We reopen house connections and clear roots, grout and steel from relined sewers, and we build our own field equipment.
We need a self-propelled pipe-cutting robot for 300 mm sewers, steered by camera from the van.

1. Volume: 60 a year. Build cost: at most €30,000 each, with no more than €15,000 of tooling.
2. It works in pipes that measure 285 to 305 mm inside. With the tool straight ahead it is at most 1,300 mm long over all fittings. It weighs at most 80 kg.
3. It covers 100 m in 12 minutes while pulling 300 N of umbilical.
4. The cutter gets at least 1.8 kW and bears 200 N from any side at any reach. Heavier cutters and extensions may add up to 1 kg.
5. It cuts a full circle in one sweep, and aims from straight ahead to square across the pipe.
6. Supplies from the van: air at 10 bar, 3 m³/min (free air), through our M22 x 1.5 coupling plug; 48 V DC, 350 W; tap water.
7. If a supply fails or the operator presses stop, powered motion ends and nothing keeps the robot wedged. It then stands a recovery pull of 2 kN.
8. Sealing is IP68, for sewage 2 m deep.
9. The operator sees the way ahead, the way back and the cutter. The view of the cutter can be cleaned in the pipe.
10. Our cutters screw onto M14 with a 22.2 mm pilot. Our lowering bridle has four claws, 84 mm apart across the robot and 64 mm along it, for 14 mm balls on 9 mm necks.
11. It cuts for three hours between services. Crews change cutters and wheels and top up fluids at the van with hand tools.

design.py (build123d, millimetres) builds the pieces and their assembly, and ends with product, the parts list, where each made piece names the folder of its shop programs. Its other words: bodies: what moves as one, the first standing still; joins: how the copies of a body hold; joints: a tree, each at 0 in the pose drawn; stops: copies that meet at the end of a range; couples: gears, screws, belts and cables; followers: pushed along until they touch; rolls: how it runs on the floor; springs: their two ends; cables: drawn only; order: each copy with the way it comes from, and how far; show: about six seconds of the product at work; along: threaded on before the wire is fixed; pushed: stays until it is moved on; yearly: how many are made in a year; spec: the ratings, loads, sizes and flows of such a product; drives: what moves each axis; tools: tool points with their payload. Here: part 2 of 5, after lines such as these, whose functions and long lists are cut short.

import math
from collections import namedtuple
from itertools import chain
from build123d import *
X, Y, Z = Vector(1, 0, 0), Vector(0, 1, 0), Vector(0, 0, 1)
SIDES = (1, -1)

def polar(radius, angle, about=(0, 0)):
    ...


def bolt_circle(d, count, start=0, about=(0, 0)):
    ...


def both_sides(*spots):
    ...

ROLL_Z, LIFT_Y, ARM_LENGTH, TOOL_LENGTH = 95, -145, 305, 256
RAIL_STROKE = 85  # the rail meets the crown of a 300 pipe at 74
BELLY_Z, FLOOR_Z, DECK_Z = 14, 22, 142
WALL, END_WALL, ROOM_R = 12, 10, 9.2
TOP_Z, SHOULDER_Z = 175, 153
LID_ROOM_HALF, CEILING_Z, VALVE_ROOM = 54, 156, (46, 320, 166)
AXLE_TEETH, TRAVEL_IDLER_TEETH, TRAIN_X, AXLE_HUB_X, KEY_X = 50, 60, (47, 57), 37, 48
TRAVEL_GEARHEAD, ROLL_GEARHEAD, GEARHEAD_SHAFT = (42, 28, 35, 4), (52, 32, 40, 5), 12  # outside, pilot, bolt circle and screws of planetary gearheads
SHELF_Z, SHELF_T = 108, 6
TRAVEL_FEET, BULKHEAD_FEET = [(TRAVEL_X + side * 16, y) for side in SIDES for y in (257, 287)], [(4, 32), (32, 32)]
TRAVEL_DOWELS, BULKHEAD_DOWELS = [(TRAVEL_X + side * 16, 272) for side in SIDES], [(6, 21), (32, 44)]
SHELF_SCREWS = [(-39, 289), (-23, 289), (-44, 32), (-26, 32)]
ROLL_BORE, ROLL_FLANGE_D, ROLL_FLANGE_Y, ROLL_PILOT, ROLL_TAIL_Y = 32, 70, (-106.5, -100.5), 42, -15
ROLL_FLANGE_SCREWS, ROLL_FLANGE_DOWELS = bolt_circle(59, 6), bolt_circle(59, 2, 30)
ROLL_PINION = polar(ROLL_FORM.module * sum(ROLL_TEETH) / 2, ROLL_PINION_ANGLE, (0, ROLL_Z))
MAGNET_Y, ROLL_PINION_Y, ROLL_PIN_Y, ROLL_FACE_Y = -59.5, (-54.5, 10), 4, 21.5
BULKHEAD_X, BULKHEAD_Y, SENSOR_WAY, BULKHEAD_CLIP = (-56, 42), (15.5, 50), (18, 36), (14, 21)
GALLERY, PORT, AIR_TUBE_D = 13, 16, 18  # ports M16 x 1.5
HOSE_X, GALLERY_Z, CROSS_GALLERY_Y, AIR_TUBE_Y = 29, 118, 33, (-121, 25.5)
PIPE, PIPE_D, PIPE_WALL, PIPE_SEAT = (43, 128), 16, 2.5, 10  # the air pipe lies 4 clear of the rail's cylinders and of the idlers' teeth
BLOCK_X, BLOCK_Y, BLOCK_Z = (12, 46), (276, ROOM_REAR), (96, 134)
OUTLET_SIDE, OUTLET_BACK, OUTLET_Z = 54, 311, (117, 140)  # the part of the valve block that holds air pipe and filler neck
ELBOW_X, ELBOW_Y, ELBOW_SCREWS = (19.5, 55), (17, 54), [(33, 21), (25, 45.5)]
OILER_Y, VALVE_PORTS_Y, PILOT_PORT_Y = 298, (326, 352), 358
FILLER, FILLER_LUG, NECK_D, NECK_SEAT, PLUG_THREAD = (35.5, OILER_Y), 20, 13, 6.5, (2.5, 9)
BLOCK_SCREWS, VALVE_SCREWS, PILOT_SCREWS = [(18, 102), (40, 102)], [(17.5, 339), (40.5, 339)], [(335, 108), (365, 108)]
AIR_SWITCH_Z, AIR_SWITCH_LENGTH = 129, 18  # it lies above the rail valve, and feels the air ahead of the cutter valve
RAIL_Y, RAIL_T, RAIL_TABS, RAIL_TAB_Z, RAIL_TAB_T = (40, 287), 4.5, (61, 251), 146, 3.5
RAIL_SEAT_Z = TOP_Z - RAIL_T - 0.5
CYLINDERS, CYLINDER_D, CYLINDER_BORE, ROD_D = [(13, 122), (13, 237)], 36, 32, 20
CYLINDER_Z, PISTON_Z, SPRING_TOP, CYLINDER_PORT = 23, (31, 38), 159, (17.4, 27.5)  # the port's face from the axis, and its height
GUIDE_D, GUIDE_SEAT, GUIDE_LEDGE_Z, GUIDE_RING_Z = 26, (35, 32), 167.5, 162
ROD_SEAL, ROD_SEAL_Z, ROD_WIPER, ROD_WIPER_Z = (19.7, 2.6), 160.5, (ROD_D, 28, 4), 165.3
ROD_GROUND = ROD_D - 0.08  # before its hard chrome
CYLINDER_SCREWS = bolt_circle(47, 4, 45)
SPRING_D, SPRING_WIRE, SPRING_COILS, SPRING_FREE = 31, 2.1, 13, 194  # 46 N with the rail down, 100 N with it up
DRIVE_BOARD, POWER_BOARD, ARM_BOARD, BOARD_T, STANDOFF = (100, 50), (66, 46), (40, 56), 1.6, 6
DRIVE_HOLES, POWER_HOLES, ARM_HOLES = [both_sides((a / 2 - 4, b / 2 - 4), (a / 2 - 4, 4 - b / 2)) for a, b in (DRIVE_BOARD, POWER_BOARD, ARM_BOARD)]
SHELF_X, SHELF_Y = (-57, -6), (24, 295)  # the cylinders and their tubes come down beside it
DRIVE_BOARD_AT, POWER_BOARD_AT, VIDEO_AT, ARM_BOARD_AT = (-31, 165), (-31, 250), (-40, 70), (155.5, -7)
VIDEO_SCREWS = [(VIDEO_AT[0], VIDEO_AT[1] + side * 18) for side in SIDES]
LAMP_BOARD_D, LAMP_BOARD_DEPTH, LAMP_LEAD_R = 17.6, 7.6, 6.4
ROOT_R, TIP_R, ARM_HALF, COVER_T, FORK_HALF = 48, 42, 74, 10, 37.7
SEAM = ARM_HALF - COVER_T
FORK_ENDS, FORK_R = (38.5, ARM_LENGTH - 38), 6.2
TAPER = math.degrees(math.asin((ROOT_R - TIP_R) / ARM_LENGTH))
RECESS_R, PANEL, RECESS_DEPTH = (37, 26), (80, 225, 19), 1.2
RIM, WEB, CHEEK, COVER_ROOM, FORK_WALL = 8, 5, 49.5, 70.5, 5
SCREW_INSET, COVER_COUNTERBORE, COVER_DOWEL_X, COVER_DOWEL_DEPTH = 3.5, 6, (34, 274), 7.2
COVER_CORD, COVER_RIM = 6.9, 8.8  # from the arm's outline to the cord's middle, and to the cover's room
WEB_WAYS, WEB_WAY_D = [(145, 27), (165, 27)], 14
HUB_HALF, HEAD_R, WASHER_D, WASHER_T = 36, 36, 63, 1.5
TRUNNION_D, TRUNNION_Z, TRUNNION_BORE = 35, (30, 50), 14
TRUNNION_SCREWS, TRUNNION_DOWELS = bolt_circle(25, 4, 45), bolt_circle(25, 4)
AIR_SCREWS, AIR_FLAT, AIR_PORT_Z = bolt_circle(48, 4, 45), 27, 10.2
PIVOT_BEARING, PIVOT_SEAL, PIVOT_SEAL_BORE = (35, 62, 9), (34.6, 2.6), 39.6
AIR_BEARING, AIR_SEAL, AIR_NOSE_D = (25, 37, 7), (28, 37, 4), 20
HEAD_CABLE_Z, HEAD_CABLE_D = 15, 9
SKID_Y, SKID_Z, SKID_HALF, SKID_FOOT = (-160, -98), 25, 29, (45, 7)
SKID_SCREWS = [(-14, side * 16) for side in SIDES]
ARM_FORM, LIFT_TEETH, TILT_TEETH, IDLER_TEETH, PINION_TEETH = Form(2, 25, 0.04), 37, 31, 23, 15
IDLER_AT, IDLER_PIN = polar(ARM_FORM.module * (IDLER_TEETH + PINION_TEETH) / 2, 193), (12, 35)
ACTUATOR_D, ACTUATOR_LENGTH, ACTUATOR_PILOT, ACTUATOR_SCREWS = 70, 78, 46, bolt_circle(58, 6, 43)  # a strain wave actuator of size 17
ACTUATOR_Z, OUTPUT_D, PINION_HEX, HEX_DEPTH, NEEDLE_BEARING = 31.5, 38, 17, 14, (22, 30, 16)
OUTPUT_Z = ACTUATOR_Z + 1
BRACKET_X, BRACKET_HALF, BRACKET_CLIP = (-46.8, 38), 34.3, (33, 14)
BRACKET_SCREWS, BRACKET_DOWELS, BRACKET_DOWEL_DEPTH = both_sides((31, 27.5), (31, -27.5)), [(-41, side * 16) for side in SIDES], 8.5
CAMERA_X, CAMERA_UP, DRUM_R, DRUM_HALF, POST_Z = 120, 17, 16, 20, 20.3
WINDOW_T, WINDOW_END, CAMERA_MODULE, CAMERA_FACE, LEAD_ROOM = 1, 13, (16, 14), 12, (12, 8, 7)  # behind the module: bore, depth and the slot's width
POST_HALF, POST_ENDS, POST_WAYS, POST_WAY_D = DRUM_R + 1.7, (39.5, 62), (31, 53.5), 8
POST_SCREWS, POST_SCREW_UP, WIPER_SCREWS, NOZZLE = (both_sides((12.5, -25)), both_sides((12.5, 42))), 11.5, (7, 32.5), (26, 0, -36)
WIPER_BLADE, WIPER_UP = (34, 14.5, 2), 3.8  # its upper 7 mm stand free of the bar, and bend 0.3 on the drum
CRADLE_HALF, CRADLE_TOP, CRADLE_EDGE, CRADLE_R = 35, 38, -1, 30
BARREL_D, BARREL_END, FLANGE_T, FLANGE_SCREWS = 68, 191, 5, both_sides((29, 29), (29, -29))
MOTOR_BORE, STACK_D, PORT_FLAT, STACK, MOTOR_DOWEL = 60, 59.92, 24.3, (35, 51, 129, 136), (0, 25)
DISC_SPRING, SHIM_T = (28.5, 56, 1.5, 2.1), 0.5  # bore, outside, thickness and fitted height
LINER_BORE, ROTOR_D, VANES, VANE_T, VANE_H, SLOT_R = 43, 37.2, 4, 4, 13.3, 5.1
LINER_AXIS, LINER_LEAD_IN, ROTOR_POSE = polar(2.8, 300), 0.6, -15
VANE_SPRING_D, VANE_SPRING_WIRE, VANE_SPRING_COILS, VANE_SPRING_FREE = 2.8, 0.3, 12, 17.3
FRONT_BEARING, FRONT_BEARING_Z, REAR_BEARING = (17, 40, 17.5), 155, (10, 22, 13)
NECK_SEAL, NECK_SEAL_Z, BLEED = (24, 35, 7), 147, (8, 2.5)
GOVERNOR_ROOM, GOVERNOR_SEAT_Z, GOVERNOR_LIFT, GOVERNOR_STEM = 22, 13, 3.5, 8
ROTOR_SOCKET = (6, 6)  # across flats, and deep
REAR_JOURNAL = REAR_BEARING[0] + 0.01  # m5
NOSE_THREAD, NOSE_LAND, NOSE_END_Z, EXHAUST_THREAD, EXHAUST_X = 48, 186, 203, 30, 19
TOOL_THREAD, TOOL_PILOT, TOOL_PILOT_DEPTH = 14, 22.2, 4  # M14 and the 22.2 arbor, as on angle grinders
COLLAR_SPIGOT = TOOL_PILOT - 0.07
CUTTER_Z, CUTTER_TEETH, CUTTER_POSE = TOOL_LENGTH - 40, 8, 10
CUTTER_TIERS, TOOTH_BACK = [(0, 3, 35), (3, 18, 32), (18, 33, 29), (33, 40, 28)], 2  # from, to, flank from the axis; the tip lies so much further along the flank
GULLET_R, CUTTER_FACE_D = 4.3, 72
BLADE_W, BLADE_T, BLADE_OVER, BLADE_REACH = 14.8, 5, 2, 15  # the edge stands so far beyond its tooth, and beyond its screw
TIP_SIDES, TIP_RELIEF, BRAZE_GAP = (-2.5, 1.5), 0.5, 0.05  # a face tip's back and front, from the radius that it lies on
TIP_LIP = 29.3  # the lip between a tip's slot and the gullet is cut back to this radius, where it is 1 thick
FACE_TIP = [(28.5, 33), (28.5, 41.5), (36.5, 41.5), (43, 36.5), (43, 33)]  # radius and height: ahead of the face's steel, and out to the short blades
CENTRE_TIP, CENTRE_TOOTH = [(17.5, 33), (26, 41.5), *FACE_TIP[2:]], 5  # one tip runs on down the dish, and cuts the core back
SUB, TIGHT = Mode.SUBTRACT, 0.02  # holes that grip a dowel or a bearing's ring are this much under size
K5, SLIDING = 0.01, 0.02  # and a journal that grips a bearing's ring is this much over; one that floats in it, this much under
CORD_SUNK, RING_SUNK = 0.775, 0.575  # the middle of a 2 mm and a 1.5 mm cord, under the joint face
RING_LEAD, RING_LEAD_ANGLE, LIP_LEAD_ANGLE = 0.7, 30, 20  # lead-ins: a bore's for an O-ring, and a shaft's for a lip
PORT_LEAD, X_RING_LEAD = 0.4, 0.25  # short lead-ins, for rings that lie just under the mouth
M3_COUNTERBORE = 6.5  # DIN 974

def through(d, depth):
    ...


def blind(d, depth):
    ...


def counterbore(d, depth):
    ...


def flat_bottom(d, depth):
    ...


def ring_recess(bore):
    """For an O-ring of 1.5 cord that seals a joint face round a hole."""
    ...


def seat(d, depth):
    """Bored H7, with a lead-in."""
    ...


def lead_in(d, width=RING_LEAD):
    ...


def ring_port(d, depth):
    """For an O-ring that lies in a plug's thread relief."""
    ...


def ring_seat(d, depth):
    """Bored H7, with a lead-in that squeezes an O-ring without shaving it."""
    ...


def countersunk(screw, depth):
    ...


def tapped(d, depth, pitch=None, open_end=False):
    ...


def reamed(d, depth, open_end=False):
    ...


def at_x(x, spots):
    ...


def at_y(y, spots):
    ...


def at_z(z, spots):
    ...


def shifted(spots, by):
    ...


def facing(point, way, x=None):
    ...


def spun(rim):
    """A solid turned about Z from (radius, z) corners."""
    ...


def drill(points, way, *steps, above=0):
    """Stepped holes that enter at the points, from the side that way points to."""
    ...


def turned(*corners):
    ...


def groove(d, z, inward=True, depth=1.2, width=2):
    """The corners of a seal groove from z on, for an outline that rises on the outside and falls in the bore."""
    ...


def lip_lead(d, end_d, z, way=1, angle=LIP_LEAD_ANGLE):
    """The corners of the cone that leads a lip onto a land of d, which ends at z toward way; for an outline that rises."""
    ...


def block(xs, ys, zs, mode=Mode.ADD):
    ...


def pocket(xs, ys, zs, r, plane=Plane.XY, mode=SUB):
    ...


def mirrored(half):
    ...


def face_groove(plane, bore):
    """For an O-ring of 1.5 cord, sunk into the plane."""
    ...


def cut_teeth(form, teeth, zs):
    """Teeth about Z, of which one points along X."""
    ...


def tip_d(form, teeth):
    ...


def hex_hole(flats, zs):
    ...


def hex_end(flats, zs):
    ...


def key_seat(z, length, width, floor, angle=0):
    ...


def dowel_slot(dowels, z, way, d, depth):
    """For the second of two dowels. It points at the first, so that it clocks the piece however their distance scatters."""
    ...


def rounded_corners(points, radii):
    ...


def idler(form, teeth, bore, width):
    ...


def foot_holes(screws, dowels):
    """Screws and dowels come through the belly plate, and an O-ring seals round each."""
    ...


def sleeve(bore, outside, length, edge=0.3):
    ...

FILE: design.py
def make_roll_bulkhead():
    (front, back), (gearhead, pilot, circle, screw) = BULKHEAD_Y, ROLL_GEARHEAD
    with BuildPart() as part:
        block(BULKHEAD_X, BULKHEAD_Y, (FLOOR_Z, SHELF_Z))
        block((AXLE_HUB_X - 1, BULKHEAD_X[1]), (front, front + 2.5), (FLOOR_Z, SHELF_Z), SUB)  # clear of the front axle's gear
        reach = gearhead / 2 + 0.3  # the gearhead lies in a corner that is open to the side and the floor
        pocket((ROLL_PINION[0] - 3 * reach, ROLL_PINION[0] + reach), (ROLL_PINION[1] - 3 * reach, ROLL_PINION[1] + reach), (-back, -ROLL_FACE_Y), reach, Plane.XZ)
        drill(at_y(ROLL_FACE_Y, [ROLL_PINION]), Y, seat(pilot, 2.5), through(16, ROLL_FACE_Y - front))
        drill(at_y(front, bolt_circle(circle, 4, 45, ROLL_PINION)), -Y, countersunk(screw, ROLL_FACE_Y - front))
        drill([(0, front, ROLL_Z)], -Y, ring_seat(AIR_TUBE_D, AIR_TUBE_Y[1] + 0.5 - front), blind(GALLERY, CROSS_GALLERY_Y + 3 - front))
        drill([(BULKHEAD_X[1], CROSS_GALLERY_Y, ROLL_Z)], X, tapped(PORT, 6, 1.5, True), blind(14.5, BULKHEAD_X[1]))
        drill([(HOSE_X, CROSS_GALLERY_Y, SHELF_Z)], Z, ring_recess(14), blind(GALLERY, SHELF_Z - ROLL_Z))
        drill(at_y(front, [SENSOR_WAY]), -Y, through(6.6, back - front))
        foot_holes(BULKHEAD_FEET, BULKHEAD_DOWELS)
        drill(at_z(SHELF_Z, SHELF_SCREWS[2:] + ELBOW_SCREWS + [BULKHEAD_CLIP]), Z, tapped(4, 9.2))
    return part.part


AIR_TUBE_GROOVES = (AIR_TUBE_Y[0] + 2.5, AIR_TUBE_Y[0] + 6.5, AIR_TUBE_Y[1] - 8.5, AIR_TUBE_Y[1] - 4.5)


def make_air_tube():
    """It floats on O-rings between head and bulkhead, and the air presses on both its ends alike."""
    d = AIR_TUBE_D - 0.1
    with BuildPart() as part:
        turned((GALLERY, AIR_TUBE_Y[0]), (d, AIR_TUBE_Y[0], 0.6), *chain(*[groove(d, z, depth=1.15) for z in AIR_TUBE_GROOVES]), (d, AIR_TUBE_Y[1], 0.6), (GALLERY, AIR_TUBE_Y[1]))
    return part.part


# ================================================================ air supply and rail cylinders
PIPE_Y = (ELBOW_Y[1] - PIPE_SEAT + 0.5, BLOCK_Y[0] + PIPE_SEAT - 0.5)
PIPE_GROOVES = (PIPE_Y[0] + 2.5, PIPE_Y[1] - 4.5)
SLANT_END = Vector(HOSE_X + 1, VALVE_PORTS_Y[0], GALLERY_Z + 2)
SLANT = Vector(PIPE[0], BLOCK_Y[0] + PIPE_SEAT / 2, PIPE[1]) - SLANT_END  # the gallery from the cutter valve, past the wick, to the air pipe


def make_air_pipe():
    """Rigid, and captive between valve block and elbow, in which it floats on O-rings. Z is the robot's Y."""
    (front, back), bore, d, land = PIPE_Y, PIPE_D - 2 * PIPE_WALL, PIPE_D - 0.1, PIPE_SEAT + 1
    with BuildPart() as part:
        turned((bore, front), (d, front, 0.6), *groove(d, PIPE_GROOVES[0], depth=1.15), (d, front + land), (PIPE_D, front + land + 1),
               (PIPE_D, back - land - 1), (d, back - land), *groove(d, PIPE_GROOVES[1], depth=1.15), (d, back, 0.6), (bore, back))
    return part.part


def make_pipe_elbow():
    """It comes down with valve block and pipe, and is screwed onto the roll bulkhead's port."""
    with BuildPart() as part:
        block(ELBOW_X, ELBOW_Y, (SHELF_Z, OUTLET_Z[1]))
        drill(at_y(ELBOW_Y[1], [PIPE]), Y, ring_seat(PIPE_D, PIPE_SEAT), blind(12, ELBOW_Y[1] - CROSS_GALLERY_Y))
        drill([(ELBOW_X[1], CROSS_GALLERY_Y, PIPE[1])], X, tapped(PORT, 6, 1.5, True), blind(14.5, ELBOW_X[1] - HOSE_X))
        drill([(HOSE_X, CROSS_GALLERY_Y, SHELF_Z)], -Z, blind(GALLERY, PIPE[1] - SHELF_Z))
        drill(at_z(OUTLET_Z[1], ELBOW_SCREWS), Z, through(4.5, OUTLET_Z[1] - SHELF_Z))
    return part.part


def make_valve_block():
    (front, back), (bottom, top) = BLOCK_Y, BLOCK_Z
    with BuildPart() as part:
        block(BLOCK_X, BLOCK_Y, BLOCK_Z)
        block((BLOCK_X[0], OUTLET_SIDE), (front, OUTLET_BACK), OUTLET_Z)
        with BuildSketch(Plane.XY.offset(OUTLET_Z[0])):  # above the gears its side widens toward the outlet
            Polygon((BLOCK_X[1], OUTLET_BACK), (OUTLET_SIDE, OUTLET_BACK), (BLOCK_X[1], back), align=None)
        extrude(amount=top - OUTLET_Z[0])
        drill([(HOSE_X, back, GALLERY_Z)], Y, ring_recess(23), tapped(22, 13, 1.5, True), flat_bottom(20.5, 16), blind(14.5, back - VALVE_PORTS_Y[1] + 3))
        drill(at_y(front, [PIPE]), -Y, ring_seat(PIPE_D, PIPE_SEAT), flat_bottom(GALLERY, PIPE_SEAT + 4))
        drill([SLANT_END + SLANT], SLANT.normalized(), flat_bottom(11, round(SLANT.length)))
        drill([(HOSE_X, y, top) for y in VALVE_PORTS_Y], Z, ring_recess(14), blind(GALLERY, top - GALLERY_Z))
        drill(at_z(OUTLET_Z[1], [FILLER]), Z, ring_seat(NECK_D, NECK_SEAT), through(9, OUTLET_Z[1] - bottom - 11))
        drill([(HOSE_X, OILER_Y, bottom)], -Z, ring_port(30.2, 2.4), tapped(30, 8.5, 1.5, True), flat_bottom(28.5, 11))
        drill([(BLOCK_X[0], PILOT_PORT_Y, GALLERY_Z)], -X, ring_recess(4), through(3, HOSE_X - BLOCK_X[0]))
        drill([(BLOCK_X[0], VALVE_PORTS_Y[1], AIR_SWITCH_Z)], -X, tapped(5, 6, open_end=True), through(4.2, HOSE_X - BLOCK_X[0]))
        drill(at_z(top, VALVE_SCREWS), Z, tapped(4, 9.2))
        drill(at_x(BLOCK_X[0], PILOT_SCREWS), -X, tapped(3, 5))
        drill(at_y(back, BLOCK_SCREWS), Y, ring_recess(6), tapped(5, 11.5))
    return part.part


def make_oil_bowl():
    """Z = 0 lies on the valve block."""
    with BuildPart() as part:
        turned((0, -60), (33, -60, 1), (33, 0), (27.8, 0), (27.8, 2.5), (30, 2.5), (30, 8.5, 0.9), (24, 8.5), (24, -52), (0, -52))
        hex_end(30, (-60, -54))
    return part.part


NECK_Z = (OUTLET_Z[1] - NECK_SEAT, RAIL_SEAT_Z - PLUG_THREAD[1] - 0.2)
NECK_GROOVES = (NECK_Z[0] + 2, DECK_Z + 9)


def make_filler_neck():
    """It seals in valve block and lid, so that the body stays shut and keeps its fill while the oiler is topped up. Its waist lets it lean."""
    (foot, top), (low, high), d, waist = NECK_Z, NECK_GROOVES, NECK_D - 0.1, NECK_D - 1
    with BuildPart() as part:
        turned((8, foot), (d, foot, 0.6), *groove(d, low, depth=1.15), *groove(d, low + 3.5, depth=0.45, width=high - low - 5), *groove(d, high, depth=1.15),
               (d, high + 3.5), (waist, high + 4.5), (waist, top), (8, top, 1))
    return part.part


def make_oil_plug():
    """Z = 0 lies on the lid. It shuts the filler neck and holds it down; the wick that meters the oil comes out with it, and serves as a dipstick."""
    (relief, end), top = PLUG_THREAD, 3
    with BuildPart() as part:
        turned((0, -20), (7, -20, 0.5), (7, -end), (PORT, -end, 1), (PORT, -relief), (PORT - 2.2, -relief), (PORT - 2.2, 0), (20, 0), (20, top, 0.5), (0, top))
        drill([(0, 0, top)], Z, blind(5.9, 6.5))
        hex_hole(6, (top - 5, top))
        drill([(0, 0, -20)], -Z, reamed(4, 8))
    return part.part


def make_rail_cylinder():
    """It hangs from the lid almost to the floor; its port looks along Y."""
    flange, top, spigot, (face, port) = CEILING_Z - 4, SPRING_TOP, GUIDE_SEAT[0] - 0.08, CYLINDER_PORT
    with BuildPart() as part:
        turned((0, CYLINDER_Z), (CYLINDER_D, CYLINDER_Z), (CYLINDER_D, flange), (56, flange, 0.5), (56, CEILING_Z), (spigot, CEILING_Z), (spigot, top, 0.3),
               (CYLINDER_BORE, top, 0.6), (CYLINDER_BORE, PISTON_Z[0]), (0, PISTON_Z[0]))
        drill([(0, 0, top)], Z, blind(16, top - PISTON_Z[0] + 1))
        drill(at_z(CEILING_Z, CYLINDER_SCREWS), Z, through(4.5, 4))
        drill([(0, CYLINDER_D / 2, port)], Y, counterbore(8.5, CYLINDER_D / 2 - face), tapped(5, 6, open_end=True), through(4.2, CYLINDER_D / 2))
        drill([(CYLINDER_D / 2, 0, flange - 1.2)], X, through(1.5, 2.2))  # vents the spring's side
    return part.part


def make_rail_piston():
    """The rod is ground and hard-chromed. Piston ring and rod seal are squeezed by a tenth only, so that the springs overcome their drag."""
    (foot, crown), d, top = PISTON_Z, CYLINDER_BORE - 0.1, TOP_Z - RAIL_T
    with BuildPart() as part:
        turned((0, foot), (20, foot), (20, foot + 1), (d, foot + 1, 0.4), *groove(d, foot + 2.5, depth=2.18, width=3.15), (d, crown), (ROD_GROUND, crown), *lip_lead(ROD_GROUND, ROD_GROUND - 1.2, top, angle=RING_LEAD_ANGLE), (0, top))
        drill([(0, 0, top)], Z, tapped(5, 13))
    return part.part


def make_rail_guide():
    """A gland with wiper, rod seal and O-ring. Its flange lies between the lid's ledge and the cylinder's spigot, and seats the spring; its lower end stops the piston."""
    foot, (flange, neck) = PISTON_Z[1] + RAIL_STROKE, [d - 0.05 for d in GUIDE_SEAT]
    with BuildPart() as part:
        turned((ROD_D, foot, 0.5), (GUIDE_D, foot, 0.3), (GUIDE_D, SPRING_TOP), (flange, SPRING_TOP), *groove(flange, GUIDE_RING_Z, depth=1.17), (flange, GUIDE_LEDGE_Z, 0.4), (neck, GUIDE_LEDGE_Z),
               (neck, RAIL_SEAT_Z, 0.4), (ROD_WIPER[1], RAIL_SEAT_Z, 0.4), (ROD_WIPER[1], ROD_WIPER_Z), (ROD_D, ROD_WIPER_Z, 0.3), *groove(ROD_D, ROD_SEAL_Z - 0.3, False, 2.3, 3.15))
    return part.part


def make_rail_spring():
    return sleeve(SPRING_D - 2 * SPRING_WIRE, SPRING_D, SPRING_TOP - PISTON_Z[1], 0)


# ================================================================ boards
SHELF_POSTS = [(at[0] - b, at[1] + a) for at, holes in ((DRIVE_BOARD_AT, DRIVE_HOLES), (POWER_BOARD_AT, POWER_HOLES)) for a, b in holes]


def make_board_carrier():
    with BuildPart() as part:
        with BuildSketch():
            with Locations((sum(SHELF_X) / 2, sum(SHELF_Y) / 2)):
                RectangleRounded(SHELF_X[1] - SHELF_X[0], SHELF_Y[1] - SHELF_Y[0], 3)
            with Locations(*SHELF_SCREWS):
                Circle(2.25, mode=SUB)
        extrude(amount=SHELF_T)
        drill(at_z(SHELF_T, SHELF_POSTS + VIDEO_SCREWS), Z, tapped(3, SHELF_T, open_end=True))
    return part.part


def bare_board(size, holes):
    with BuildPart() as part:
        with BuildSketch():
            Rectangle(*size)
            with Locations(*holes):
                Circle(1.6, mode=SUB)
        extrude(amount=BOARD_T)
    return part.part


def make_drive_board():
    return bare_board(DRIVE_BOARD, DRIVE_HOLES)


def make_power_board():
    return bare_board(POWER_BOARD, POWER_HOLES)


def make_arm_board():
    return bare_board(ARM_BOARD, ARM_HOLES)


def make_lamp_board():
    with BuildPart() as part:
        with BuildSketch():
            Circle(LAMP_BOARD_D / 2)
        extrude(amount=BOARD_T)
    return part.part


# ================================================================ arm
def arm_outline(inset=0, plane=Plane.XY):
    root, tip = ROOT_R - inset, TIP_R - inset
    a, b = polar(root, 90 - TAPER), polar(tip, 90 - TAPER, (ARM_LENGTH, 0))
    with BuildSketch(plane) as sketch:
        with BuildLine():
            ThreePointArc(a, (-root, 0), (a[0], -a[1]))
            Line((a[0], -a[1]), (b[0], -b[1]))
            ThreePointArc((b[0], -b[1]), (ARM_LENGTH + tip, 0), b)
            Line(b, a)
        make_face()
    return sketch.sketch


def arm_depth(x, inset=0):
    """Half the arm's depth at x."""
    return (ROOT_R - inset) / math.cos(math.radians(TAPER)) - x * math.tan(math.radians(TAPER))


def gear_reach(teeth):
    """From a pivot to its pinion, along the arm."""
    return math.sqrt((ARM_FORM.module * (teeth + IDLER_TEETH) / 2) ** 2 - IDLER_AT[1] ** 2) - IDLER_AT[0]


def in_brackets(spots):
    """Places in a gear bracket, for the lift's and for the tilt's, which is turned end for end."""
    return [(origin.position.X + way * u, origin.position.Y + way * v) for origin, way in zip(BRACKETS, SIDES) for u, v in spots]


PIVOTS = [(0, 0), (ARM_LENGTH, 0)]
BRACKETS = [Location((gear_reach(LIFT_TEETH), 0, 0)), Location((ARM_LENGTH - gear_reach(TILT_TEETH), 0, 0), 180)]
COVER_SCREWS = ([polar(ROOT_R - SCREW_INSET, angle) for angle in (120, 180, 240)] + [polar(TIP_R - SCREW_INSET, angle, PIVOTS[1]) for angle in (TAPER - 90, 0, 90 - TAPER)]
                + [(x, side * arm_depth(x, SCREW_INSET)) for x in PANEL[:2] for side in SIDES])
CAMERA_SEAT = Location((CAMERA_X, arm_depth(CAMERA_X), 0), -TAPER)
POST_FEET = at_y(0, POST_SCREWS[0] + POST_SCREWS[1])
POST_LEADS = [(0, 0, -POST_WAYS[0]), (0, 0, POST_WAYS[1])]
COVER_DOWELS = [(x, -arm_depth(x, RIM + 6)) for x in COVER_DOWEL_X]


def arm_room(side, z, rim=RIM):
    """Within the rim. On the gear side two bosses take the dowels by which the cover carries the idlers' push."""
    with BuildSketch() as sketch:
        add(arm_outline(rim))
        if side > 0:
            with Locations(*COVER_DOWELS):
                Circle(7, mode=SUB)
            fillet([v for v in sketch.vertices() for x, y in COVER_DOWELS if abs(v.X - x) < 7 and v.Y < y], 3.2)
    return Plane.XY.offset(side * z) * sketch.sketch


def make_arm_housing():
    back = Vector(polar(1, 90 - TAPER))
    with BuildSketch() as room:  # between the forks the pockets go down to the web
        add(arm_outline(RIM))
        with Locations((sum(FORK_ENDS) / 2, 0)):
            Rectangle(FORK_ENDS[1] - FORK_ENDS[0] - 2 * FORK_WALL, 2 * ROOT_R, mode=Mode.INTERSECT)
        fillet(room.vertices(), ROOM_R)
    with BuildPart() as part:
        extrude(arm_outline(), amount=SEAM, both=True)
        for xs in ((-2 * ROOT_R, FORK_ENDS[0]), (FORK_ENDS[1], ARM_LENGTH + 2 * TIP_R)):
            pocket(xs, (-FORK_HALF, FORK_HALF), (-ROOT_R - 1, ROOT_R + 1), FORK_R, Plane.XZ)
        for side in SIDES:
            extrude(arm_room(side, SEAM), amount=SEAM - CHEEK, dir=-side * Z, mode=SUB)
            extrude(Plane.XY.offset(side * CHEEK) * room.sketch, amount=CHEEK - WEB, dir=-side * Z, mode=SUB)
            drill(at_z(side * SEAM, COVER_SCREWS), side * Z, tapped(3, 10.5))
        drill(at_z(SEAM, COVER_DOWELS), Z, reamed(6 - TIGHT, 13.2))
        with Locations(*in_brackets([(0, 0)])):  # the actuators lie across the arm, through its web
            Cylinder(ACTUATOR_D / 2 + 0.5, 2 * WEB, mode=SUB)
        drill(at_z(WEB, WEB_WAYS), Z, through(WEB_WAY_D, 2 * WEB))
        drill(at_z(CHEEK, PIVOTS), Z, seat(PIVOT_BEARING[1] - TIGHT / 2, PIVOT_BEARING[2]), counterbore(50, PIVOT_BEARING[2] + 0.3), lead_in(PIVOT_SEAL_BORE, X_RING_LEAD),
              seat(PIVOT_SEAL_BORE, CHEEK - FORK_HALF))
        drill(at_z(-CHEEK, PIVOTS), -Z, ring_seat(TRUNNION_D, CHEEK - FORK_HALF))
        drill(at_z(-CHEEK, [s for pivot in PIVOTS for s in shifted(AIR_SCREWS, pivot)]), -Z, tapped(4, 8.2))
        drill(at_z(WEB, in_brackets(BRACKET_DOWELS)), Z, reamed(5 - TIGHT, 2 * WEB, True))
        drill(at_z(-WEB, in_brackets(BRACKET_SCREWS)), -Z, through(5.5, 2 * WEB))
        drill(at_z(WEB, shifted(ARM_HOLES, ARM_BOARD_AT)), Z, tapped(3, 2 * WEB, open_end=True))
        drill([(CAMERA_SEAT * Pos(p)).position for p in POST_FEET], back, tapped(3, 5.3))
        drill([(CAMERA_SEAT * Pos(p)).position for p in POST_LEADS], back, through(POST_WAY_D, RIM))
        drill([(CAMERA_SEAT * Pos(NOZZLE)).position], back, tapped(5, RIM, open_end=True))
    return part.part


def arm_cover(side):
    """It lands metal on metal; a cord in a groove seals it, inside the screws."""
    def level(z):
        return Plane.XY.offset(side * z)
    with BuildPart() as part:
        extrude(arm_outline(0, level(SEAM)), amount=COVER_T, dir=side * Z)
        fillet(part.faces().sort_by(Axis.Z)[-(side > 0)].edges(), 1.5)
        with BuildSketch(level(SEAM)):
            add(arm_outline(COVER_CORD - 1))
            add(arm_outline(COVER_CORD + 1), mode=SUB)
        extrude(amount=2 * RING_SUNK, dir=side * Z, mode=SUB)
        extrude(arm_room(side, SEAM, COVER_RIM), amount=COVER_ROOM - SEAM, dir=side * Z, mode=SUB)
        if side > 0:  # bosses carry the idler pins
            with BuildSketch(level(SEAM)):
                with Locations(*in_brackets([IDLER_AT])):
                    Circle(11)
            extrude(amount=COVER_ROOM - SEAM)
            drill(at_z(SEAM, in_brackets([IDLER_AT])), -Z, seat(IDLER_PIN[0] + 0.02, 6.3))
            drill(at_z(SEAM, COVER_DOWELS[:1]), -Z, reamed(6, COVER_DOWEL_DEPTH, True), flat_bottom(5.8, COVER_DOWEL_DEPTH + 0.8))
            dowel_slot(COVER_DOWELS, SEAM, -Z, 6, COVER_DOWEL_DEPTH)
        with BuildSketch(level(ARM_HALF)):
            for pivot, r in zip(PIVOTS, RECESS_R):
                with Locations(pivot):
                    Circle(r)
            with Locations((sum(PANEL[:2]) / 2, 0)):
                RectangleRounded(PANEL[1] - PANEL[0], 2 * PANEL[2], 2.2)
        extrude(amount=RECESS_DEPTH, dir=-side * Z, mode=SUB)
        drill(at_z(side * SEAM, COVER_SCREWS), -side * Z, through(3.4, COVER_T))
        drill(at_z(side * ARM_HALF, COVER_SCREWS), side * Z, counterbore(COVER_COUNTERBORE, 3.3))
    return part.part


def make_gear_cover():
    return arm_cover(1)


def make_air_cover():
    return arm_cover(-1)

def pivot_bores():
    """Head and cradle take the same trunnions: the gear's is bolted in, the air's turns in a bearing."""
    deep = AIR_SEAL[2] + 1 + AIR_BEARING[2]
    drill([(0, 0, HUB_HALF)], Z, ring_seat(TRUNNION_D, HUB_HALF - TRUNNION_Z[0]))
    drill(at_z(TRUNNION_Z[0], TRUNNION_SCREWS), Z, tapped(5, 12.5))
    drill(at_z(TRUNNION_Z[0], TRUNNION_DOWELS), Z, reamed(5 - TIGHT, 8))
    drill([(0, 0, -HUB_HALF)], -Z, seat(AIR_BEARING[1], deep), counterbore(31, deep + 1), ring_seat(AIR_NOSE_D, 22), blind(GALLERY, HUB_HALF + 2))


HEAD_BACK = LIFT_Y - ROLL_FLANGE_Y[0]


def make_head():
    with BuildPart() as part:
        with BuildSketch():
            Circle(HEAD_R)
            with Locations((HEAD_BACK / 2, 0)):
                Rectangle(-HEAD_BACK, 2 * HEAD_R)
        extrude(amount=HUB_HALF, both=True)
        pivot_bores()
        drill([(0, 0, TRUNNION_Z[0])], Z, flat_bottom(16, TRUNNION_Z[0] - HEAD_CABLE_Z + HEAD_CABLE_D / 2))
        drill([(HEAD_BACK, 0, 0)], -X, seat(ROLL_PILOT, 3), ring_seat(AIR_TUBE_D, ROLL_FLANGE_Y[0] - AIR_TUBE_Y[0] + 0.5), blind(GALLERY, 2 - HEAD_BACK))
        drill([(HEAD_BACK + 3, 0, HEAD_CABLE_Z)], -X, through(HEAD_CABLE_D, -HEAD_BACK - 3))
        face_groove(Plane((HEAD_BACK, 0, 0), z_dir=-X), 46)
        drill([(HEAD_BACK, a, -b) for a, b in ROLL_FLANGE_SCREWS], -X, tapped(5, 11.3))
        drill([(HEAD_BACK, a, -b) for a, b in ROLL_FLANGE_DOWELS], -X, reamed(5 - TIGHT, 8.5))
        drill(at_y(-HEAD_R, SKID_SCREWS), -Y, tapped(5, 11.3))
    return part.part


SKID_SPOTS = [(-across, LIFT_Y - along) for along, across in SKID_SCREWS]


def make_skid():
    (foot, sole), top = SKID_FOOT, ROLL_Z - HEAD_R
    with BuildPart() as part:
        section = mirrored([(foot, SKID_Z), (foot, SKID_Z + sole), (SKID_HALF, SKID_Z + sole + foot - SKID_HALF), (SKID_HALF, top)])
        extrude(Plane.XZ.offset(-SKID_Y[0]) * rounded_corners(section, [1, 0, 8.5, 0, 0, 8.5, 0, 1]), amount=SKID_Y[1] - SKID_Y[0], dir=Y)
        drill(at_z(SKID_Z, SKID_SPOTS), -Z, counterbore(11, 14), through(5.5, top - SKID_Z))
    return part.part


def make_gear_trunnion():
    foot, top = TRUNNION_Z
    with BuildPart() as part:
        turned((TRUNNION_BORE, foot, 0.8), (TRUNNION_D, foot, 0.5), *groove(TRUNNION_D, foot + 2), (TRUNNION_D, top, 0.5), (TRUNNION_BORE, top))
        drill(at_z(top, TRUNNION_SCREWS), Z, through(5.5, top - foot))
        drill(at_z(top, TRUNNION_DOWELS), Z, reamed(5, top - foot, True))
    return part.part


def make_air_trunnion():
    """Z = 0 lies on the cheek, and the port looks along X. Its bearing is the pivot's floating one: the greased journal slides into the inner ring by hand."""
    hub, top, spigot, journal = HUB_HALF - CHEEK, 2 * AIR_PORT_Z, TRUNNION_D - 0.08, AIR_BEARING[0] - SLIDING
    shoulder = hub - AIR_SEAL[2] - 1
    nose, end = shoulder - AIR_BEARING[2] - 0.5, hub - 21.5
    with BuildPart() as part:
        turned((GALLERY, end), (AIR_NOSE_D - 0.08, end, 0.6), *groove(AIR_NOSE_D - 0.08, end + 3, depth=1.16), (AIR_NOSE_D - 0.08, nose), (journal, nose, 0.5), (journal, shoulder), *lip_lead(AIR_SEAL[0], AIR_SEAL[0] - 1.4, shoulder, -1),
               (AIR_SEAL[0], hub + 0.2), (spigot, hub + 0.2, 0.5), *groove(spigot, -6, depth=1.16), (spigot, 0), (62, 0), (62, top, 0.5), (0, top), (0, AIR_PORT_Z + GALLERY / 2 + 1), (GALLERY, AIR_PORT_Z + GALLERY / 2 + 1))
        block((AIR_FLAT, 35), (-20, 20), (0, top), SUB)
        drill([(AIR_FLAT, 0, AIR_PORT_Z)], X, tapped(PORT, 10.5, 1.5, True), flat_bottom(14.5, 13.5), through(12, AIR_FLAT))
        drill(at_z(top, AIR_SCREWS), Z, counterbore(7.6, top - 13), through(4.5, top))
    return part.part


def make_thrust_washer():
    with BuildPart() as part:
        with BuildSketch():
            Circle(WASHER_D / 2)
            Circle(TRUNNION_D / 2 + 0.2, mode=SUB)
        extrude(amount=WASHER_T)
    return part.part


def pivot_gear(teeth):
    (foot, top), tip = (TRUNNION_Z[1], SEAM - 0.5), tip_d(ARM_FORM, teeth)
    with BuildPart() as part:
        turned((TRUNNION_BORE, foot), (tip, foot), (tip, top), (TRUNNION_BORE, top, 1))
        cut_teeth(ARM_FORM, teeth, (foot, top))
        drill(at_z(top, TRUNNION_SCREWS), Z, counterbore(9, 5), through(5.5, top - foot))
        drill(at_z(top, TRUNNION_DOWELS), Z, reamed(5, top - foot, True))
    return part.part


def make_lift_gear():
    return pivot_gear(LIFT_TEETH)


def make_tilt_gear():
    return pivot_gear(TILT_TEETH)


def make_cable_sleeve():
    """It lines the lift trunnion, and its flange keeps the cables off the lift gear's teeth."""
    bore, outside, tip = TRUNNION_BORE - 2.4, TRUNNION_BORE - 0.4, tip_d(ARM_FORM, LIFT_TEETH)
    with BuildPart() as part:
        turned((bore, TRUNNION_Z[0]), (outside, TRUNNION_Z[0], 0.3), (outside, SEAM - 1), (outside + 2.2, SEAM + 0.2), (tip - 1, SEAM + 0.2), (tip - 1, SEAM + 1.2), (bore, SEAM + 1.2, 1.5))
    return part.part


ARM_TRAIN = (CHEEK + 0.3, SEAM - 0.3)


def make_arm_idler():
    return idler(ARM_FORM, IDLER_TEETH, IDLER_PIN[0] + 2, ARM_TRAIN[1] - ARM_TRAIN[0])


DRAW_SCREW_Z = ARM_TRAIN[1] - 5.5


def make_pinion_shaft():
    """A screw draws its hexagon into the actuator's output; a needle bearing under the teeth takes their push."""
    (foot, top), tip, journal, end = ARM_TRAIN, tip_d(ARM_FORM, PINION_TEETH), NEEDLE_BEARING[0], OUTPUT_Z - HEX_DEPTH + 0.5
    with BuildPart() as part:
        turned((5.5, end), (19.4, end, 1.5), (19.4, OUTPUT_Z), (journal, OUTPUT_Z, 0.3), (journal, foot), (tip, foot), (tip, top), (9, top), (9, DRAW_SCREW_Z), (5.5, DRAW_SCREW_Z))
        cut_teeth(ARM_FORM, PINION_TEETH, ARM_TRAIN)
        hex_end(PINION_HEX - 0.08, (end, OUTPUT_Z))
    return part.part


def make_gear_bracket():
    """A bridge on the arm's web: the actuator hangs under its roof, and pinion and idler stand on it. The pinion's axis is Z."""
    (near, far), (_, outside, width) = BRACKET_X, NEEDLE_BEARING
    section = rounded_corners([(near, -BRACKET_HALF), (far, -BRACKET_HALF), (far, BRACKET_HALF), (near, BRACKET_HALF)], [9.5, 3, 3, 9.5])
    with BuildPart() as part:
        extrude(Plane.XY.offset(WEB) * section, amount=CHEEK - WEB)
        with BuildSketch(Plane.XY.offset(WEB)):
            Circle(ACTUATOR_D / 2 + 0.5)
            Rectangle(36, 3 * BRACKET_HALF)
        extrude(amount=ACTUATOR_Z - WEB, mode=SUB)
        drill([(0, 0, ACTUATOR_Z)], -Z, seat(ACTUATOR_PILOT, CHEEK - width - ACTUATOR_Z), seat(outside - TIGHT, CHEEK - ACTUATOR_Z))
        drill(at_z(CHEEK, ACTUATOR_SCREWS), Z, counterbore(7.6, 4.5), through(4.5, CHEEK - ACTUATOR_Z))
        drill(at_z(CHEEK, [IDLER_AT]), Z, reamed(IDLER_PIN[0] - TIGHT, 14.6))
        drill(at_z(CHEEK, [BRACKET_CLIP]), Z, tapped(4, 9.2))
        drill(at_z(WEB, BRACKET_SCREWS), -Z, tapped(5, 11.3))
        drill(at_z(WEB, BRACKET_DOWELS[:1]), -Z, reamed(5, BRACKET_DOWEL_DEPTH))
        dowel_slot(BRACKET_DOWELS, WEB, -Z, 5, BRACKET_DOWEL_DEPTH)
    return part.part


# ================================================================ working camera
CAMERA_BACK = CAMERA_FACE - CAMERA_MODULE[1]


def make_camera_drum():
    """The camera looks along X, through a thin tube that is concentric with the drum and so is no lens. Its leads lie in a room behind it, and leave by a slot beside it."""
    stub, land, (room, depth, slot) = DRUM_HALF + 7.5, 2 * (DRUM_R - WINDOW_T) - 0.1, LEAD_ROOM
    with BuildPart() as part:
        turned((0, -stub), (9.94, -stub, 0.5), *groove(9.94, 2.5 - stub, depth=1.27), (9.94, -DRUM_HALF), (land, -DRUM_HALF, 0.5), (land, WINDOW_END), (2 * DRUM_R, WINDOW_END), (2 * DRUM_R, DRUM_HALF, 0.8),
               (9.94, DRUM_HALF), *groove(9.94, stub - 4.5, depth=1.27), (9.94, stub, 0.5), (0, stub))
        pocket((-slot / 2, slot / 2), (-room, 0), (CAMERA_BACK - depth, DRUM_R), 3.2, Plane.YZ)
        drill([(DRUM_R, 0, 0)], X, counterbore(CAMERA_MODULE[0], DRUM_R - CAMERA_BACK), counterbore(room, DRUM_R - CAMERA_BACK + depth))
        drill([(0, 0, -stub)], -Z, through(4.5, stub - room + 2))
        drill([(0, 0, stub)], Z, reamed(3, 14.5))
        drill([(-DRUM_R, 0, DRUM_HALF - 4)], -X, counterbore(4, 9), tapped(3, DRUM_R - 1, open_end=True))
    return part.part


def camera_post(side):
    end, lead = POST_ENDS[side > 0], POST_WAYS[side > 0]
    section = rounded_corners([(-POST_HALF, 0), (POST_HALF, 0), (POST_HALF, CAMERA_UP + 9), (-POST_HALF, CAMERA_UP + 9)], [0, 0, 8, 8])
    with BuildPart() as part:
        extrude(Plane.XY.offset(side * POST_Z) * section, amount=end - POST_Z, dir=side * Z)
        if side > 0:
            drill([(0, CAMERA_UP, end)], Z, seat(12, end - POST_Z - 8.2), seat(10, end - POST_Z))
            drill([(0, CAMERA_UP, POST_Z)], -Z, lead_in(10))
        else:
            drill([(0, CAMERA_UP, -POST_Z)], Z, ring_seat(10, lead + 3 - POST_Z))
        drill([(0, 0, side * lead)], -Y, ring_recess(POST_WAY_D + 1), counterbore(POST_WAY_D, 3.2), through(5, CAMERA_UP))
        drill(at_y(POST_SCREW_UP, POST_SCREWS[side > 0]), Y, counterbore(M3_COUNTERBORE, 0), through(3.4, POST_SCREW_UP), above=15)
        drill([(-POST_HALF, WIPER_SCREWS[0], side * WIPER_SCREWS[1])], -X, tapped(3, 6))
    return part.part


def make_drive_post():
    return camera_post(1)


def make_cable_post():
    return camera_post(-1)


def make_wiper_bar():
    with BuildPart() as part:
        with BuildSketch():
            RectangleRounded(2 * POST_ENDS[0], 8, 1.5)
            with Locations(*both_sides((WIPER_SCREWS[1], 0))):
                Circle(1.7, mode=SUB)
        extrude(amount=1.5)
    return part.part


def make_wiper_blade():
    with BuildPart() as part:
        with BuildSketch():
            RectangleRounded(*WIPER_BLADE[:2], 0.8)
        extrude(amount=WIPER_BLADE[2])
    return part.part


# ================================================================ air motor and cutter
def make_cradle():
    """X runs along the spindle."""
    reach = math.hypot(CRADLE_EDGE, CRADLE_HALF)
    touch = math.degrees(math.atan2(CRADLE_HALF, CRADLE_EDGE) + math.acos(CRADLE_R / reach))
    with BuildPart() as part:
        with BuildSketch():
            with BuildLine():
                Polyline(polar(CRADLE_R, -touch), (CRADLE_EDGE, -CRADLE_HALF), (CRADLE_TOP, -CRADLE_HALF), (CRADLE_TOP, CRADLE_HALF), (CRADLE_EDGE, CRADLE_HALF), polar(CRADLE_R, touch))
                ThreePointArc(polar(CRADLE_R, touch), (-CRADLE_R, 0), polar(CRADLE_R, -touch))
            make_face()
        extrude(amount=HUB_HALF, both=True)
        pivot_bores()
        with BuildSketch(Plane.YZ.offset(CRADLE_TOP)):
            Circle(MOTOR_BORE / 2 + 0.05)
        extrude(amount=STACK[0] - CRADLE_TOP, mode=SUB)
        drill([(STACK[0], 0, 0)], X, counterbore(GOVERNOR_ROOM, STACK[0] - GOVERNOR_SEAT_Z), blind(GALLERY, STACK[0] + 2))
        with BuildSketch(Plane.YZ.offset(STACK[0])):  # leads the air from the governor out to the liner's inlet flat
            SlotCenterPoint((-11, 0), (-22, 0), GALLERY + 1)
        extrude(amount=GOVERNOR_SEAT_Z + 1 - STACK[0], mode=SUB)
        drill([(STACK[0], 21, 0)], X, flat_bottom(16, STACK[0] - EXHAUST_X + 8))
        drill([(EXHAUST_X, CRADLE_HALF, 0)], Y, tapped(EXHAUST_THREAD, 8, 1.5, True), flat_bottom(EXHAUST_THREAD - 1.5, 11))
        face_groove(Plane.YZ.offset(CRADLE_TOP), 63)
        drill(at_x(CRADLE_TOP, FLANGE_SCREWS), X, tapped(4, 12.2))
        drill(at_x(STACK[0], [MOTOR_DOWEL]), X, reamed(3 - TIGHT, 5.5))
    return part.part


NOSE_SEAT = FRONT_BEARING_Z + FRONT_BEARING[2]
COLLAR_PILOT_Z = NOSE_SEAT + 8  # the bearing's journal runs on so far, and centres the tool collar


def make_barrel():
    """A disc spring in its shoulder presses liner and plates onto the cradle with 2.5 kN."""
    flange, spring = CRADLE_TOP + FLANGE_T, STACK[3] + DISC_SPRING[3]
    with BuildPart() as part:
        turned((MOTOR_BORE, CRADLE_TOP, 0.5), (96, CRADLE_TOP), (96, flange), (BARREL_D + 2, flange), (BARREL_D, flange + 10), (BARREL_D, BARREL_END, 2), (NOSE_THREAD + 1, BARREL_END, 0.6), (NOSE_THREAD + 1, NOSE_LAND),
               (NOSE_THREAD, NOSE_LAND), *groove(NOSE_THREAD, NOSE_SEAT, False, 0.3, 3.15), (FRONT_BEARING[1], NOSE_SEAT, 0.5), (FRONT_BEARING[1], FRONT_BEARING_Z),
               (NECK_SEAL[1], FRONT_BEARING_Z, 0.4), (NECK_SEAL[1], NECK_SEAL_Z), (33, NECK_SEAL_Z), (33, spring), (DISC_SPRING[1] + 0.5, spring), (DISC_SPRING[1] + 0.5, STACK[3] + 0.5), (MOTOR_BORE, STACK[3] + 0.5))
        with BuildSketch(Plane.XY.offset(CRADLE_TOP)):
            Circle(50)
            RectangleRounded(BARREL_D + 0.6, BARREL_D + 0.6, 4, mode=SUB)
        extrude(amount=FLANGE_T + 10, mode=SUB)
        drill(at_z(flange, FLANGE_SCREWS), Z, countersunk(4, FLANGE_T))
    return part.part


def port_flats(zs, at=PORT_FLAT, sides=SIDES):
    """Air comes along the flat at -X, and leaves along that at +X."""
    for side in sides:
        block((side * at, side * MOTOR_BORE), (-MOTOR_BORE, MOTOR_BORE), zs, SUB)


def make_rear_plate():
    """The rotor floats in its needle bearing, which oiled air reaches along the governor's stem; a shim at the front bearing sets the rotor between the plates."""
    (foot, top), bore = STACK[:2], REAR_BEARING[1] - TIGHT
    floor = top - REAR_BEARING[2] - 0.2
    with BuildPart() as part:
        turned((0, foot), (STACK_D, foot, 0.5), (STACK_D, top), (bore, top, 0.3), (bore, floor), (18, floor), (18, floor - 0.8), (0, floor - 0.8))
        drill([(0, 0, foot)], -Z, through(GOVERNOR_STEM + 0.2, floor - foot))
        port_flats((foot, top))
        port_flats((foot, foot + 4), 15)
        drill(at_z(top, [MOTOR_DOWEL]), Z, reamed(3, top - foot, True))
    return part.part


def liner_bore(zs):
    """Its lead-in takes the vanes, as far as their springs push them out."""
    r = LINER_BORE / 2
    with Locations(LINER_AXIS):
        add(spun([(0, zs[0]), (r + LINER_LEAD_IN, zs[0]), (r, zs[0] + LINER_LEAD_IN), (r, zs[1]), (0, zs[1])]), mode=SUB)


def make_liner():
    zs = STACK[1:3]
    middle = sum(zs) / 2
    with BuildPart() as part:
        turned((0, zs[0]), (STACK_D, zs[0], 0.5), (STACK_D, zs[1], 0.5), (0, zs[1]))
        liner_bore(zs)
        port_flats(zs)
        drill([(-PORT_FLAT, 0, middle + 20 * k) for k in (-1, 0, 1)], -X, through(8, 8))
        drill([(PORT_FLAT, 0, middle + 16 * k) for k in (-1.5, -0.5, 0.5, 1.5)], X, through(10, 5))
        for z, way in zip(zs, (-Z, Z)):
            drill(at_z(z, [MOTOR_DOWEL]), way, blind(3.1, 7))
    return part.part


def make_front_plate():
    """Air that leaks along the rotor's neck is bled under the disc spring to the exhaust flat; a dowel keeps the bleed on that side."""
    (foot, top), bore, (width, depth) = STACK[2:], NECK_SEAL[0] + 0.15, BLEED
    with BuildPart() as part:
        turned((bore, foot), (STACK_D, foot), (STACK_D, top, 0.8), (bore, top, 0.5))
        port_flats((foot, top), sides=[1])
        block((0, MOTOR_BORE / 2), (-width / 2, width / 2), (top - depth, top), SUB)
        drill(at_z(top, [MOTOR_DOWEL]), Z, reamed(3 - TIGHT, top - foot, True))
    return part.part


ROTOR_Z = (STACK[1] + 0.06, STACK[2] - 0.06)
VANE_SPRING_Z = [sum(ROTOR_Z) / 2 + side * 3 for side in SIDES]


def make_rotor():
    """A hexagon key in its nose holds it, through the cutter's bore, while collar or cutter is tightened or undone. Its tail carries the governor."""
    tail, shoulder, end, neck, (flats, depth) = STACK[1] - REAR_BEARING[2], FRONT_BEARING_Z - SHIM_T, CUTTER_Z + 22, NECK_SEAL[0], ROTOR_SOCKET
    with BuildPart() as part:
        turned((0, tail), (REAR_JOURNAL, tail, 0.5), (REAR_JOURNAL, ROTOR_Z[0]), (ROTOR_D, ROTOR_Z[0]), (ROTOR_D, ROTOR_Z[1]), (neck, ROTOR_Z[1]), *lip_lead(neck, neck - 2, shoulder), (FRONT_BEARING[0], shoulder),
               (FRONT_BEARING[0], COLLAR_PILOT_Z, 0.5), (11.2, COLLAR_PILOT_Z), (11.2, COLLAR_PILOT_Z + 3.3), (TOOL_THREAD, COLLAR_PILOT_Z + 3.3), (TOOL_THREAD, end, 1.3), (0, end))
        drill([(0, 0, end)], Z, blind(flats - 0.1, depth + 1.5))
        hex_hole(flats, (end - depth, end))
        drill([(0, 0, tail)], -Z, tapped(5, 7.5))
        for k in range(VANES):  # the slots run out in the neck
            key_seat(sum(ROTOR_Z) / 2, ROTOR_Z[1] - ROTOR_Z[0] + 4, VANE_T + 0.1, SLOT_R, 360 * k / VANES)
        for way, z in zip((X, Y), VANE_SPRING_Z):  # a spring goes through from each vane to the one opposite
            drill([way * SLOT_R + Z * z], way, through(3, 2 * SLOT_R))
    return part.part


def make_vane():
    """X points away from the rotor's axis."""
    with BuildPart() as part:
        block((0, VANE_H), (-VANE_T / 2, VANE_T / 2), (ROTOR_Z[0] + 0.04, ROTOR_Z[1] - 0.04))
    return part.part


def vane_out(angle):
    """The foot of the vane at that angle, as its tip lies on the liner."""
    along, across = polar(math.hypot(*LINER_AXIS), math.degrees(math.atan2(LINER_AXIS[1], LINER_AXIS[0])) - angle)
    return along + math.sqrt((LINER_BORE / 2) ** 2 - (abs(across) + VANE_T / 2) ** 2) - VANE_H - 0.02


VANE_ANGLES = [ROTOR_POSE + 360 * k / VANES for k in range(VANES)]
VANE_SPRING_LENGTH = vane_out(VANE_ANGLES[0]) + vane_out(VANE_ANGLES[2])


def make_vane_spring():
    return sleeve(VANE_SPRING_D - 2 * VANE_SPRING_WIRE, VANE_SPRING_D, VANE_SPRING_LENGTH, 0)


def make_nose_nut():
    """It clamps the front bearing's outer ring, and seals in the barrel's plain mouth."""
    collar, land = BARREL_END + 0.2, NOSE_THREAD + 0.92
    with BuildPart() as part:
        turned((33, NOSE_SEAT), (39.8, NOSE_SEAT, 0.3), (39.8, NOSE_SEAT + 3.5), (NOSE_THREAD, NOSE_SEAT + 3.5, 0.9), *groove(NOSE_THREAD, NOSE_LAND - 2.3, width=2.5)[:3], (land, NOSE_LAND + 0.2),
               *groove(land, NOSE_LAND + 1.5, depth=1.16), (land, collar), (54, collar), (54, collar + 2), (44, NOSE_END_Z), (AIR_SEAL[1], NOSE_END_Z, 0.5), (AIR_SEAL[1], NOSE_END_Z - 5), (33, NOSE_END_Z - 5))
        for side in SIDES:  # spanner flats
            block((side * 23, side * 31), (-20, 20), (collar + 1, NOSE_END_Z), SUB)
    return part.part


COLLAR_BORE, COLLAR_THREAD_Z = FRONT_BEARING[0] + 0.02, (COLLAR_PILOT_Z + 4.8, CUTTER_Z + TOOL_PILOT_DEPTH - 0.5)


def make_tool_collar():
    """A hardened nut that keeps the front bearing clamped while the tool is off; it is tightened against the rotor's socket, and set with locking compound.
    The seal runs on its ground land, under a slinger; an O-ring in its bore seals the thread."""
    (start, end), land, slinger, spigot = COLLAR_THREAD_Z, AIR_SEAL[0], NOSE_END_Z + 0.8, COLLAR_SPIGOT
    gland, mouth = 15.2, COLLAR_PILOT_Z - 0.3  # a cone from the pilot bore leads the O-ring in
    with BuildPart() as part:
        turned((COLLAR_BORE, NOSE_SEAT, 0.4), (23.5, NOSE_SEAT, 0.3), *lip_lead(land, 23.5, NOSE_SEAT + 2, -1), (land, slinger), (44, slinger), (44, slinger + 2), (30, slinger + 3), (30, CUTTER_Z, 0.5),
               (spigot, CUTTER_Z), (spigot, end, 0.5), (TOOL_THREAD, end), (TOOL_THREAD, start), (gland, start), *lip_lead(gland, COLLAR_BORE, mouth, 1, RING_LEAD_ANGLE))
        for side in SIDES:  # spanner flats
            block((side * 13.5, side * 16), (-15, 15), (slinger + 4, CUTTER_Z), SUB)
    return part.part


def make_cutter_body():
    """Z = 0 lies on the tool collar. It cuts counter-clockwise, seen from its face, which tightens it. A carbide tip is brazed into a slot before each tooth; these cut when it plunges, 8.5 deep at a time."""
    height, pitch = TOOL_LENGTH - CUTTER_Z, 360 / CUTTER_TEETH
    with BuildPart() as part:
        turned((TOOL_THREAD, TOOL_PILOT_DEPTH), (TOOL_PILOT, TOOL_PILOT_DEPTH), (TOOL_PILOT, 0, 0.5), (98, 0), (98, height - 10), (CUTTER_FACE_D, height), (51, height), (35, height - 8),
               (21, height - 8), (21, height - 16), (TOOL_THREAD, height - 16))
        for low, high, flank in CUTTER_TIERS:
            root, tip = (flank, TOOTH_BACK / math.sqrt(2)), (flank, flank + TOOTH_BACK)
            corners = [Vector(p).rotate(Axis.Z, k * pitch) for k in range(CUTTER_TEETH) for p in (root, tip)]
            with BuildSketch(Plane.XY.offset(low)):
                Circle(55)
                add(rounded_corners([(c.X, c.Y) for c in corners], [GULLET_R, 0] * CUTTER_TEETH), mode=SUB)
            extrude(amount=high - low, mode=SUB)
        for place in BLADES:
            drill([place.position], way_of(place, Z), tapped(4, 8.2))
        with BuildSketch(Plane.XY.offset(CUTTER_TIERS[-1][0])):
            for k in range(CUTTER_TEETH):
                outline = CENTRE_TIP if k == CENTRE_TOOTH else FACE_TIP
                with Locations(Rot(0, 0, k * pitch)):
                    SlotCenterPoint((outline[-1][0], sum(TIP_SIDES) / 2), (outline[0][0], sum(TIP_SIDES) / 2), TIP_SIDES[1] - TIP_SIDES[0] + 2 * BRAZE_GAP)
                    with Locations((TIP_LIP, 0)):
                        Rectangle(GULLET_R, GULLET_R, align=Align.MIN)
        extrude(amount=height, mode=SUB)
    return part.part


def way_of(frame, way):
    return Plane(frame).from_local_coords(way) - frame.position


def blade_screw_y(flank):
    return flank + TOOTH_BACK + BLADE_OVER - BLADE_REACH


BLADES = [Rot(0, 0, 360 * k / CUTTER_TEETH) * facing((flank, blade_screw_y(flank), (low + high) / 2), X, Y) for low, high, flank in CUTTER_TIERS[1:3] for k in range(CUTTER_TEETH)]


# ================================================================ bought parts, by their outsides
def with_socket(corners, flats, top, depth):
    with BuildPart() as part:
        turned(*corners)
        hex_hole(flats, (top - depth, top))
    return part.part


def cap_screw(d, length):
    """ISO 4762"""
    head, key = {3: (5.5, 2.5), 4: (7, 3), 5: (8.5, 4), 6: (10, 5), 8: (13, 6)}[d]
    return with_socket([(0, -length), (d, -length, d / 10), (d, 0), (head, 0), (head, d, d / 10), (0, d)], key, d, 0.55 * d)


def flat_screw(d, length):
    """ISO 10642"""
    return with_socket([(0, -length), (d, -length, d / 10), (d, -0.62 * d), (2.24 * d, 0), (0, 0)], (d + 1) / 2, 0, 0.44 * d)


def button_screw(length):
    """ISO 7380, M4"""
    return with_socket([(0, -length), (4, -length, 0.4), (4, 0), (7.6, 0), (7.6, 0.4), (6, 1.5), (3.2, 2.2), (0, 2.2)], 2.5, 2.2, 1.3)


def set_screw(d, length):
    """ISO 4026"""
    return with_socket([(0, -length), (d, -length, d / 8), (d, 0), (0, 0)], d / 2, 0, 0.39 * length)


def stack(*steps, bore=0):
    """Round steps (diameter, from, to), one above the other."""
    with BuildPart() as part:
        turned((bore, steps[0][1]), *[(d, z) for d, *zs in steps for z in zs], (bore, steps[-1][2]))
    return part.part


def ring(bore, outside, width):
    return stack((outside, 0, width), bore=bore)


def dowel(d, length):
    with BuildPart() as part:
        turned((0, 0), (d, 0, d / 10), (d, length, d / 10), (0, length))
    return part.part


def inner_ring(bore, outside, width):
    return ring(bore, bore + 0.32 * (outside - bore), width)


def outer_ring(bore, outside, width):
    return ring(bore + 0.32 * (outside - bore) + 0.5, outside, width)


def lip_seal(bore, outside, width):
    with BuildPart() as part:
        turned((bore + 2, 0), (outside, 0), (outside, width), (outside - 2, width), (outside - 2, 1.2), (bore + 2.4, 1.2), (bore + 2.4, width - 0.5), (bore - 0.3, width - 1.2))
    return part.part


def twin_seal(bore, outside, width):
    """Two lips, back to back: one keeps the water out, the other the fill in."""
    half = [(bore - 0.3, 1.2), (bore + 2.4, 0.5), (bore + 2.4, width / 2 - 0.6), (outside - 2, width / 2 - 0.6), (outside - 2, 0), (outside, 0)]
    with BuildPart() as part:
        turned((bore + 2, width / 2), *half, *[(d, width - z) for d, z in half[::-1]])
    return part.part


def rod_wiper(bore, outside, height):
    """Its lip points up the rod, and sheds the dirt outward."""
    with BuildPart() as part:
        turned((bore + 1, 0), (outside, 0), (outside, height - 1), (bore + 3, height - 1), (bore - 0.3, height), (bore - 0.3, height - 0.6), (bore + 1, height - 2))
    return part.part


def x_ring(bore, cord):
    outside, hollow = bore + 2 * cord, 0.15 * cord
    with BuildPart() as part:
        turned((bore, 0), (bore + cord, hollow), (outside, 0), (outside - 2 * hollow, cord / 2), (outside, cord), (bore + cord, cord - hollow), (bore, cord), (bore + 2 * hollow, cord / 2))
    return part.part


def o_ring(bore, cord=1.5):
    with BuildPart() as part:
        Torus((bore + cord) / 2, cord / 2)
    return part.part


def cord_seal(size):
    with BuildPart() as part:
        with BuildSketch(mode=Mode.PRIVATE) as path:
            RectangleRounded(*size[:3])
        with BuildSketch(Plane.XZ):
            with Locations((size[0] / 2, 0)):
                Circle(1)
        sweep(path=path.wire())
    return part.part


def cover_cord():
    path = arm_outline(COVER_CORD).wire()
    with BuildPart() as part:
        with BuildSketch(Plane(path @ 0, z_dir=path % 0)):
            Circle(0.75)
        sweep(path=path)
    return part.part


def parallel_key(length, width, height):
    """Along Z; X = 0 is the floor of its seat."""
    with BuildPart() as part:
        with BuildSketch(Plane.YZ):
            SlotOverall(length, width, rotation=90)
        extrude(amount=height)
    return part.part


def square_key(length, width, height):
    with BuildPart() as part:
        block((0, height), (-width / 2, width / 2), (-length / 2, length / 2))
    return part.part
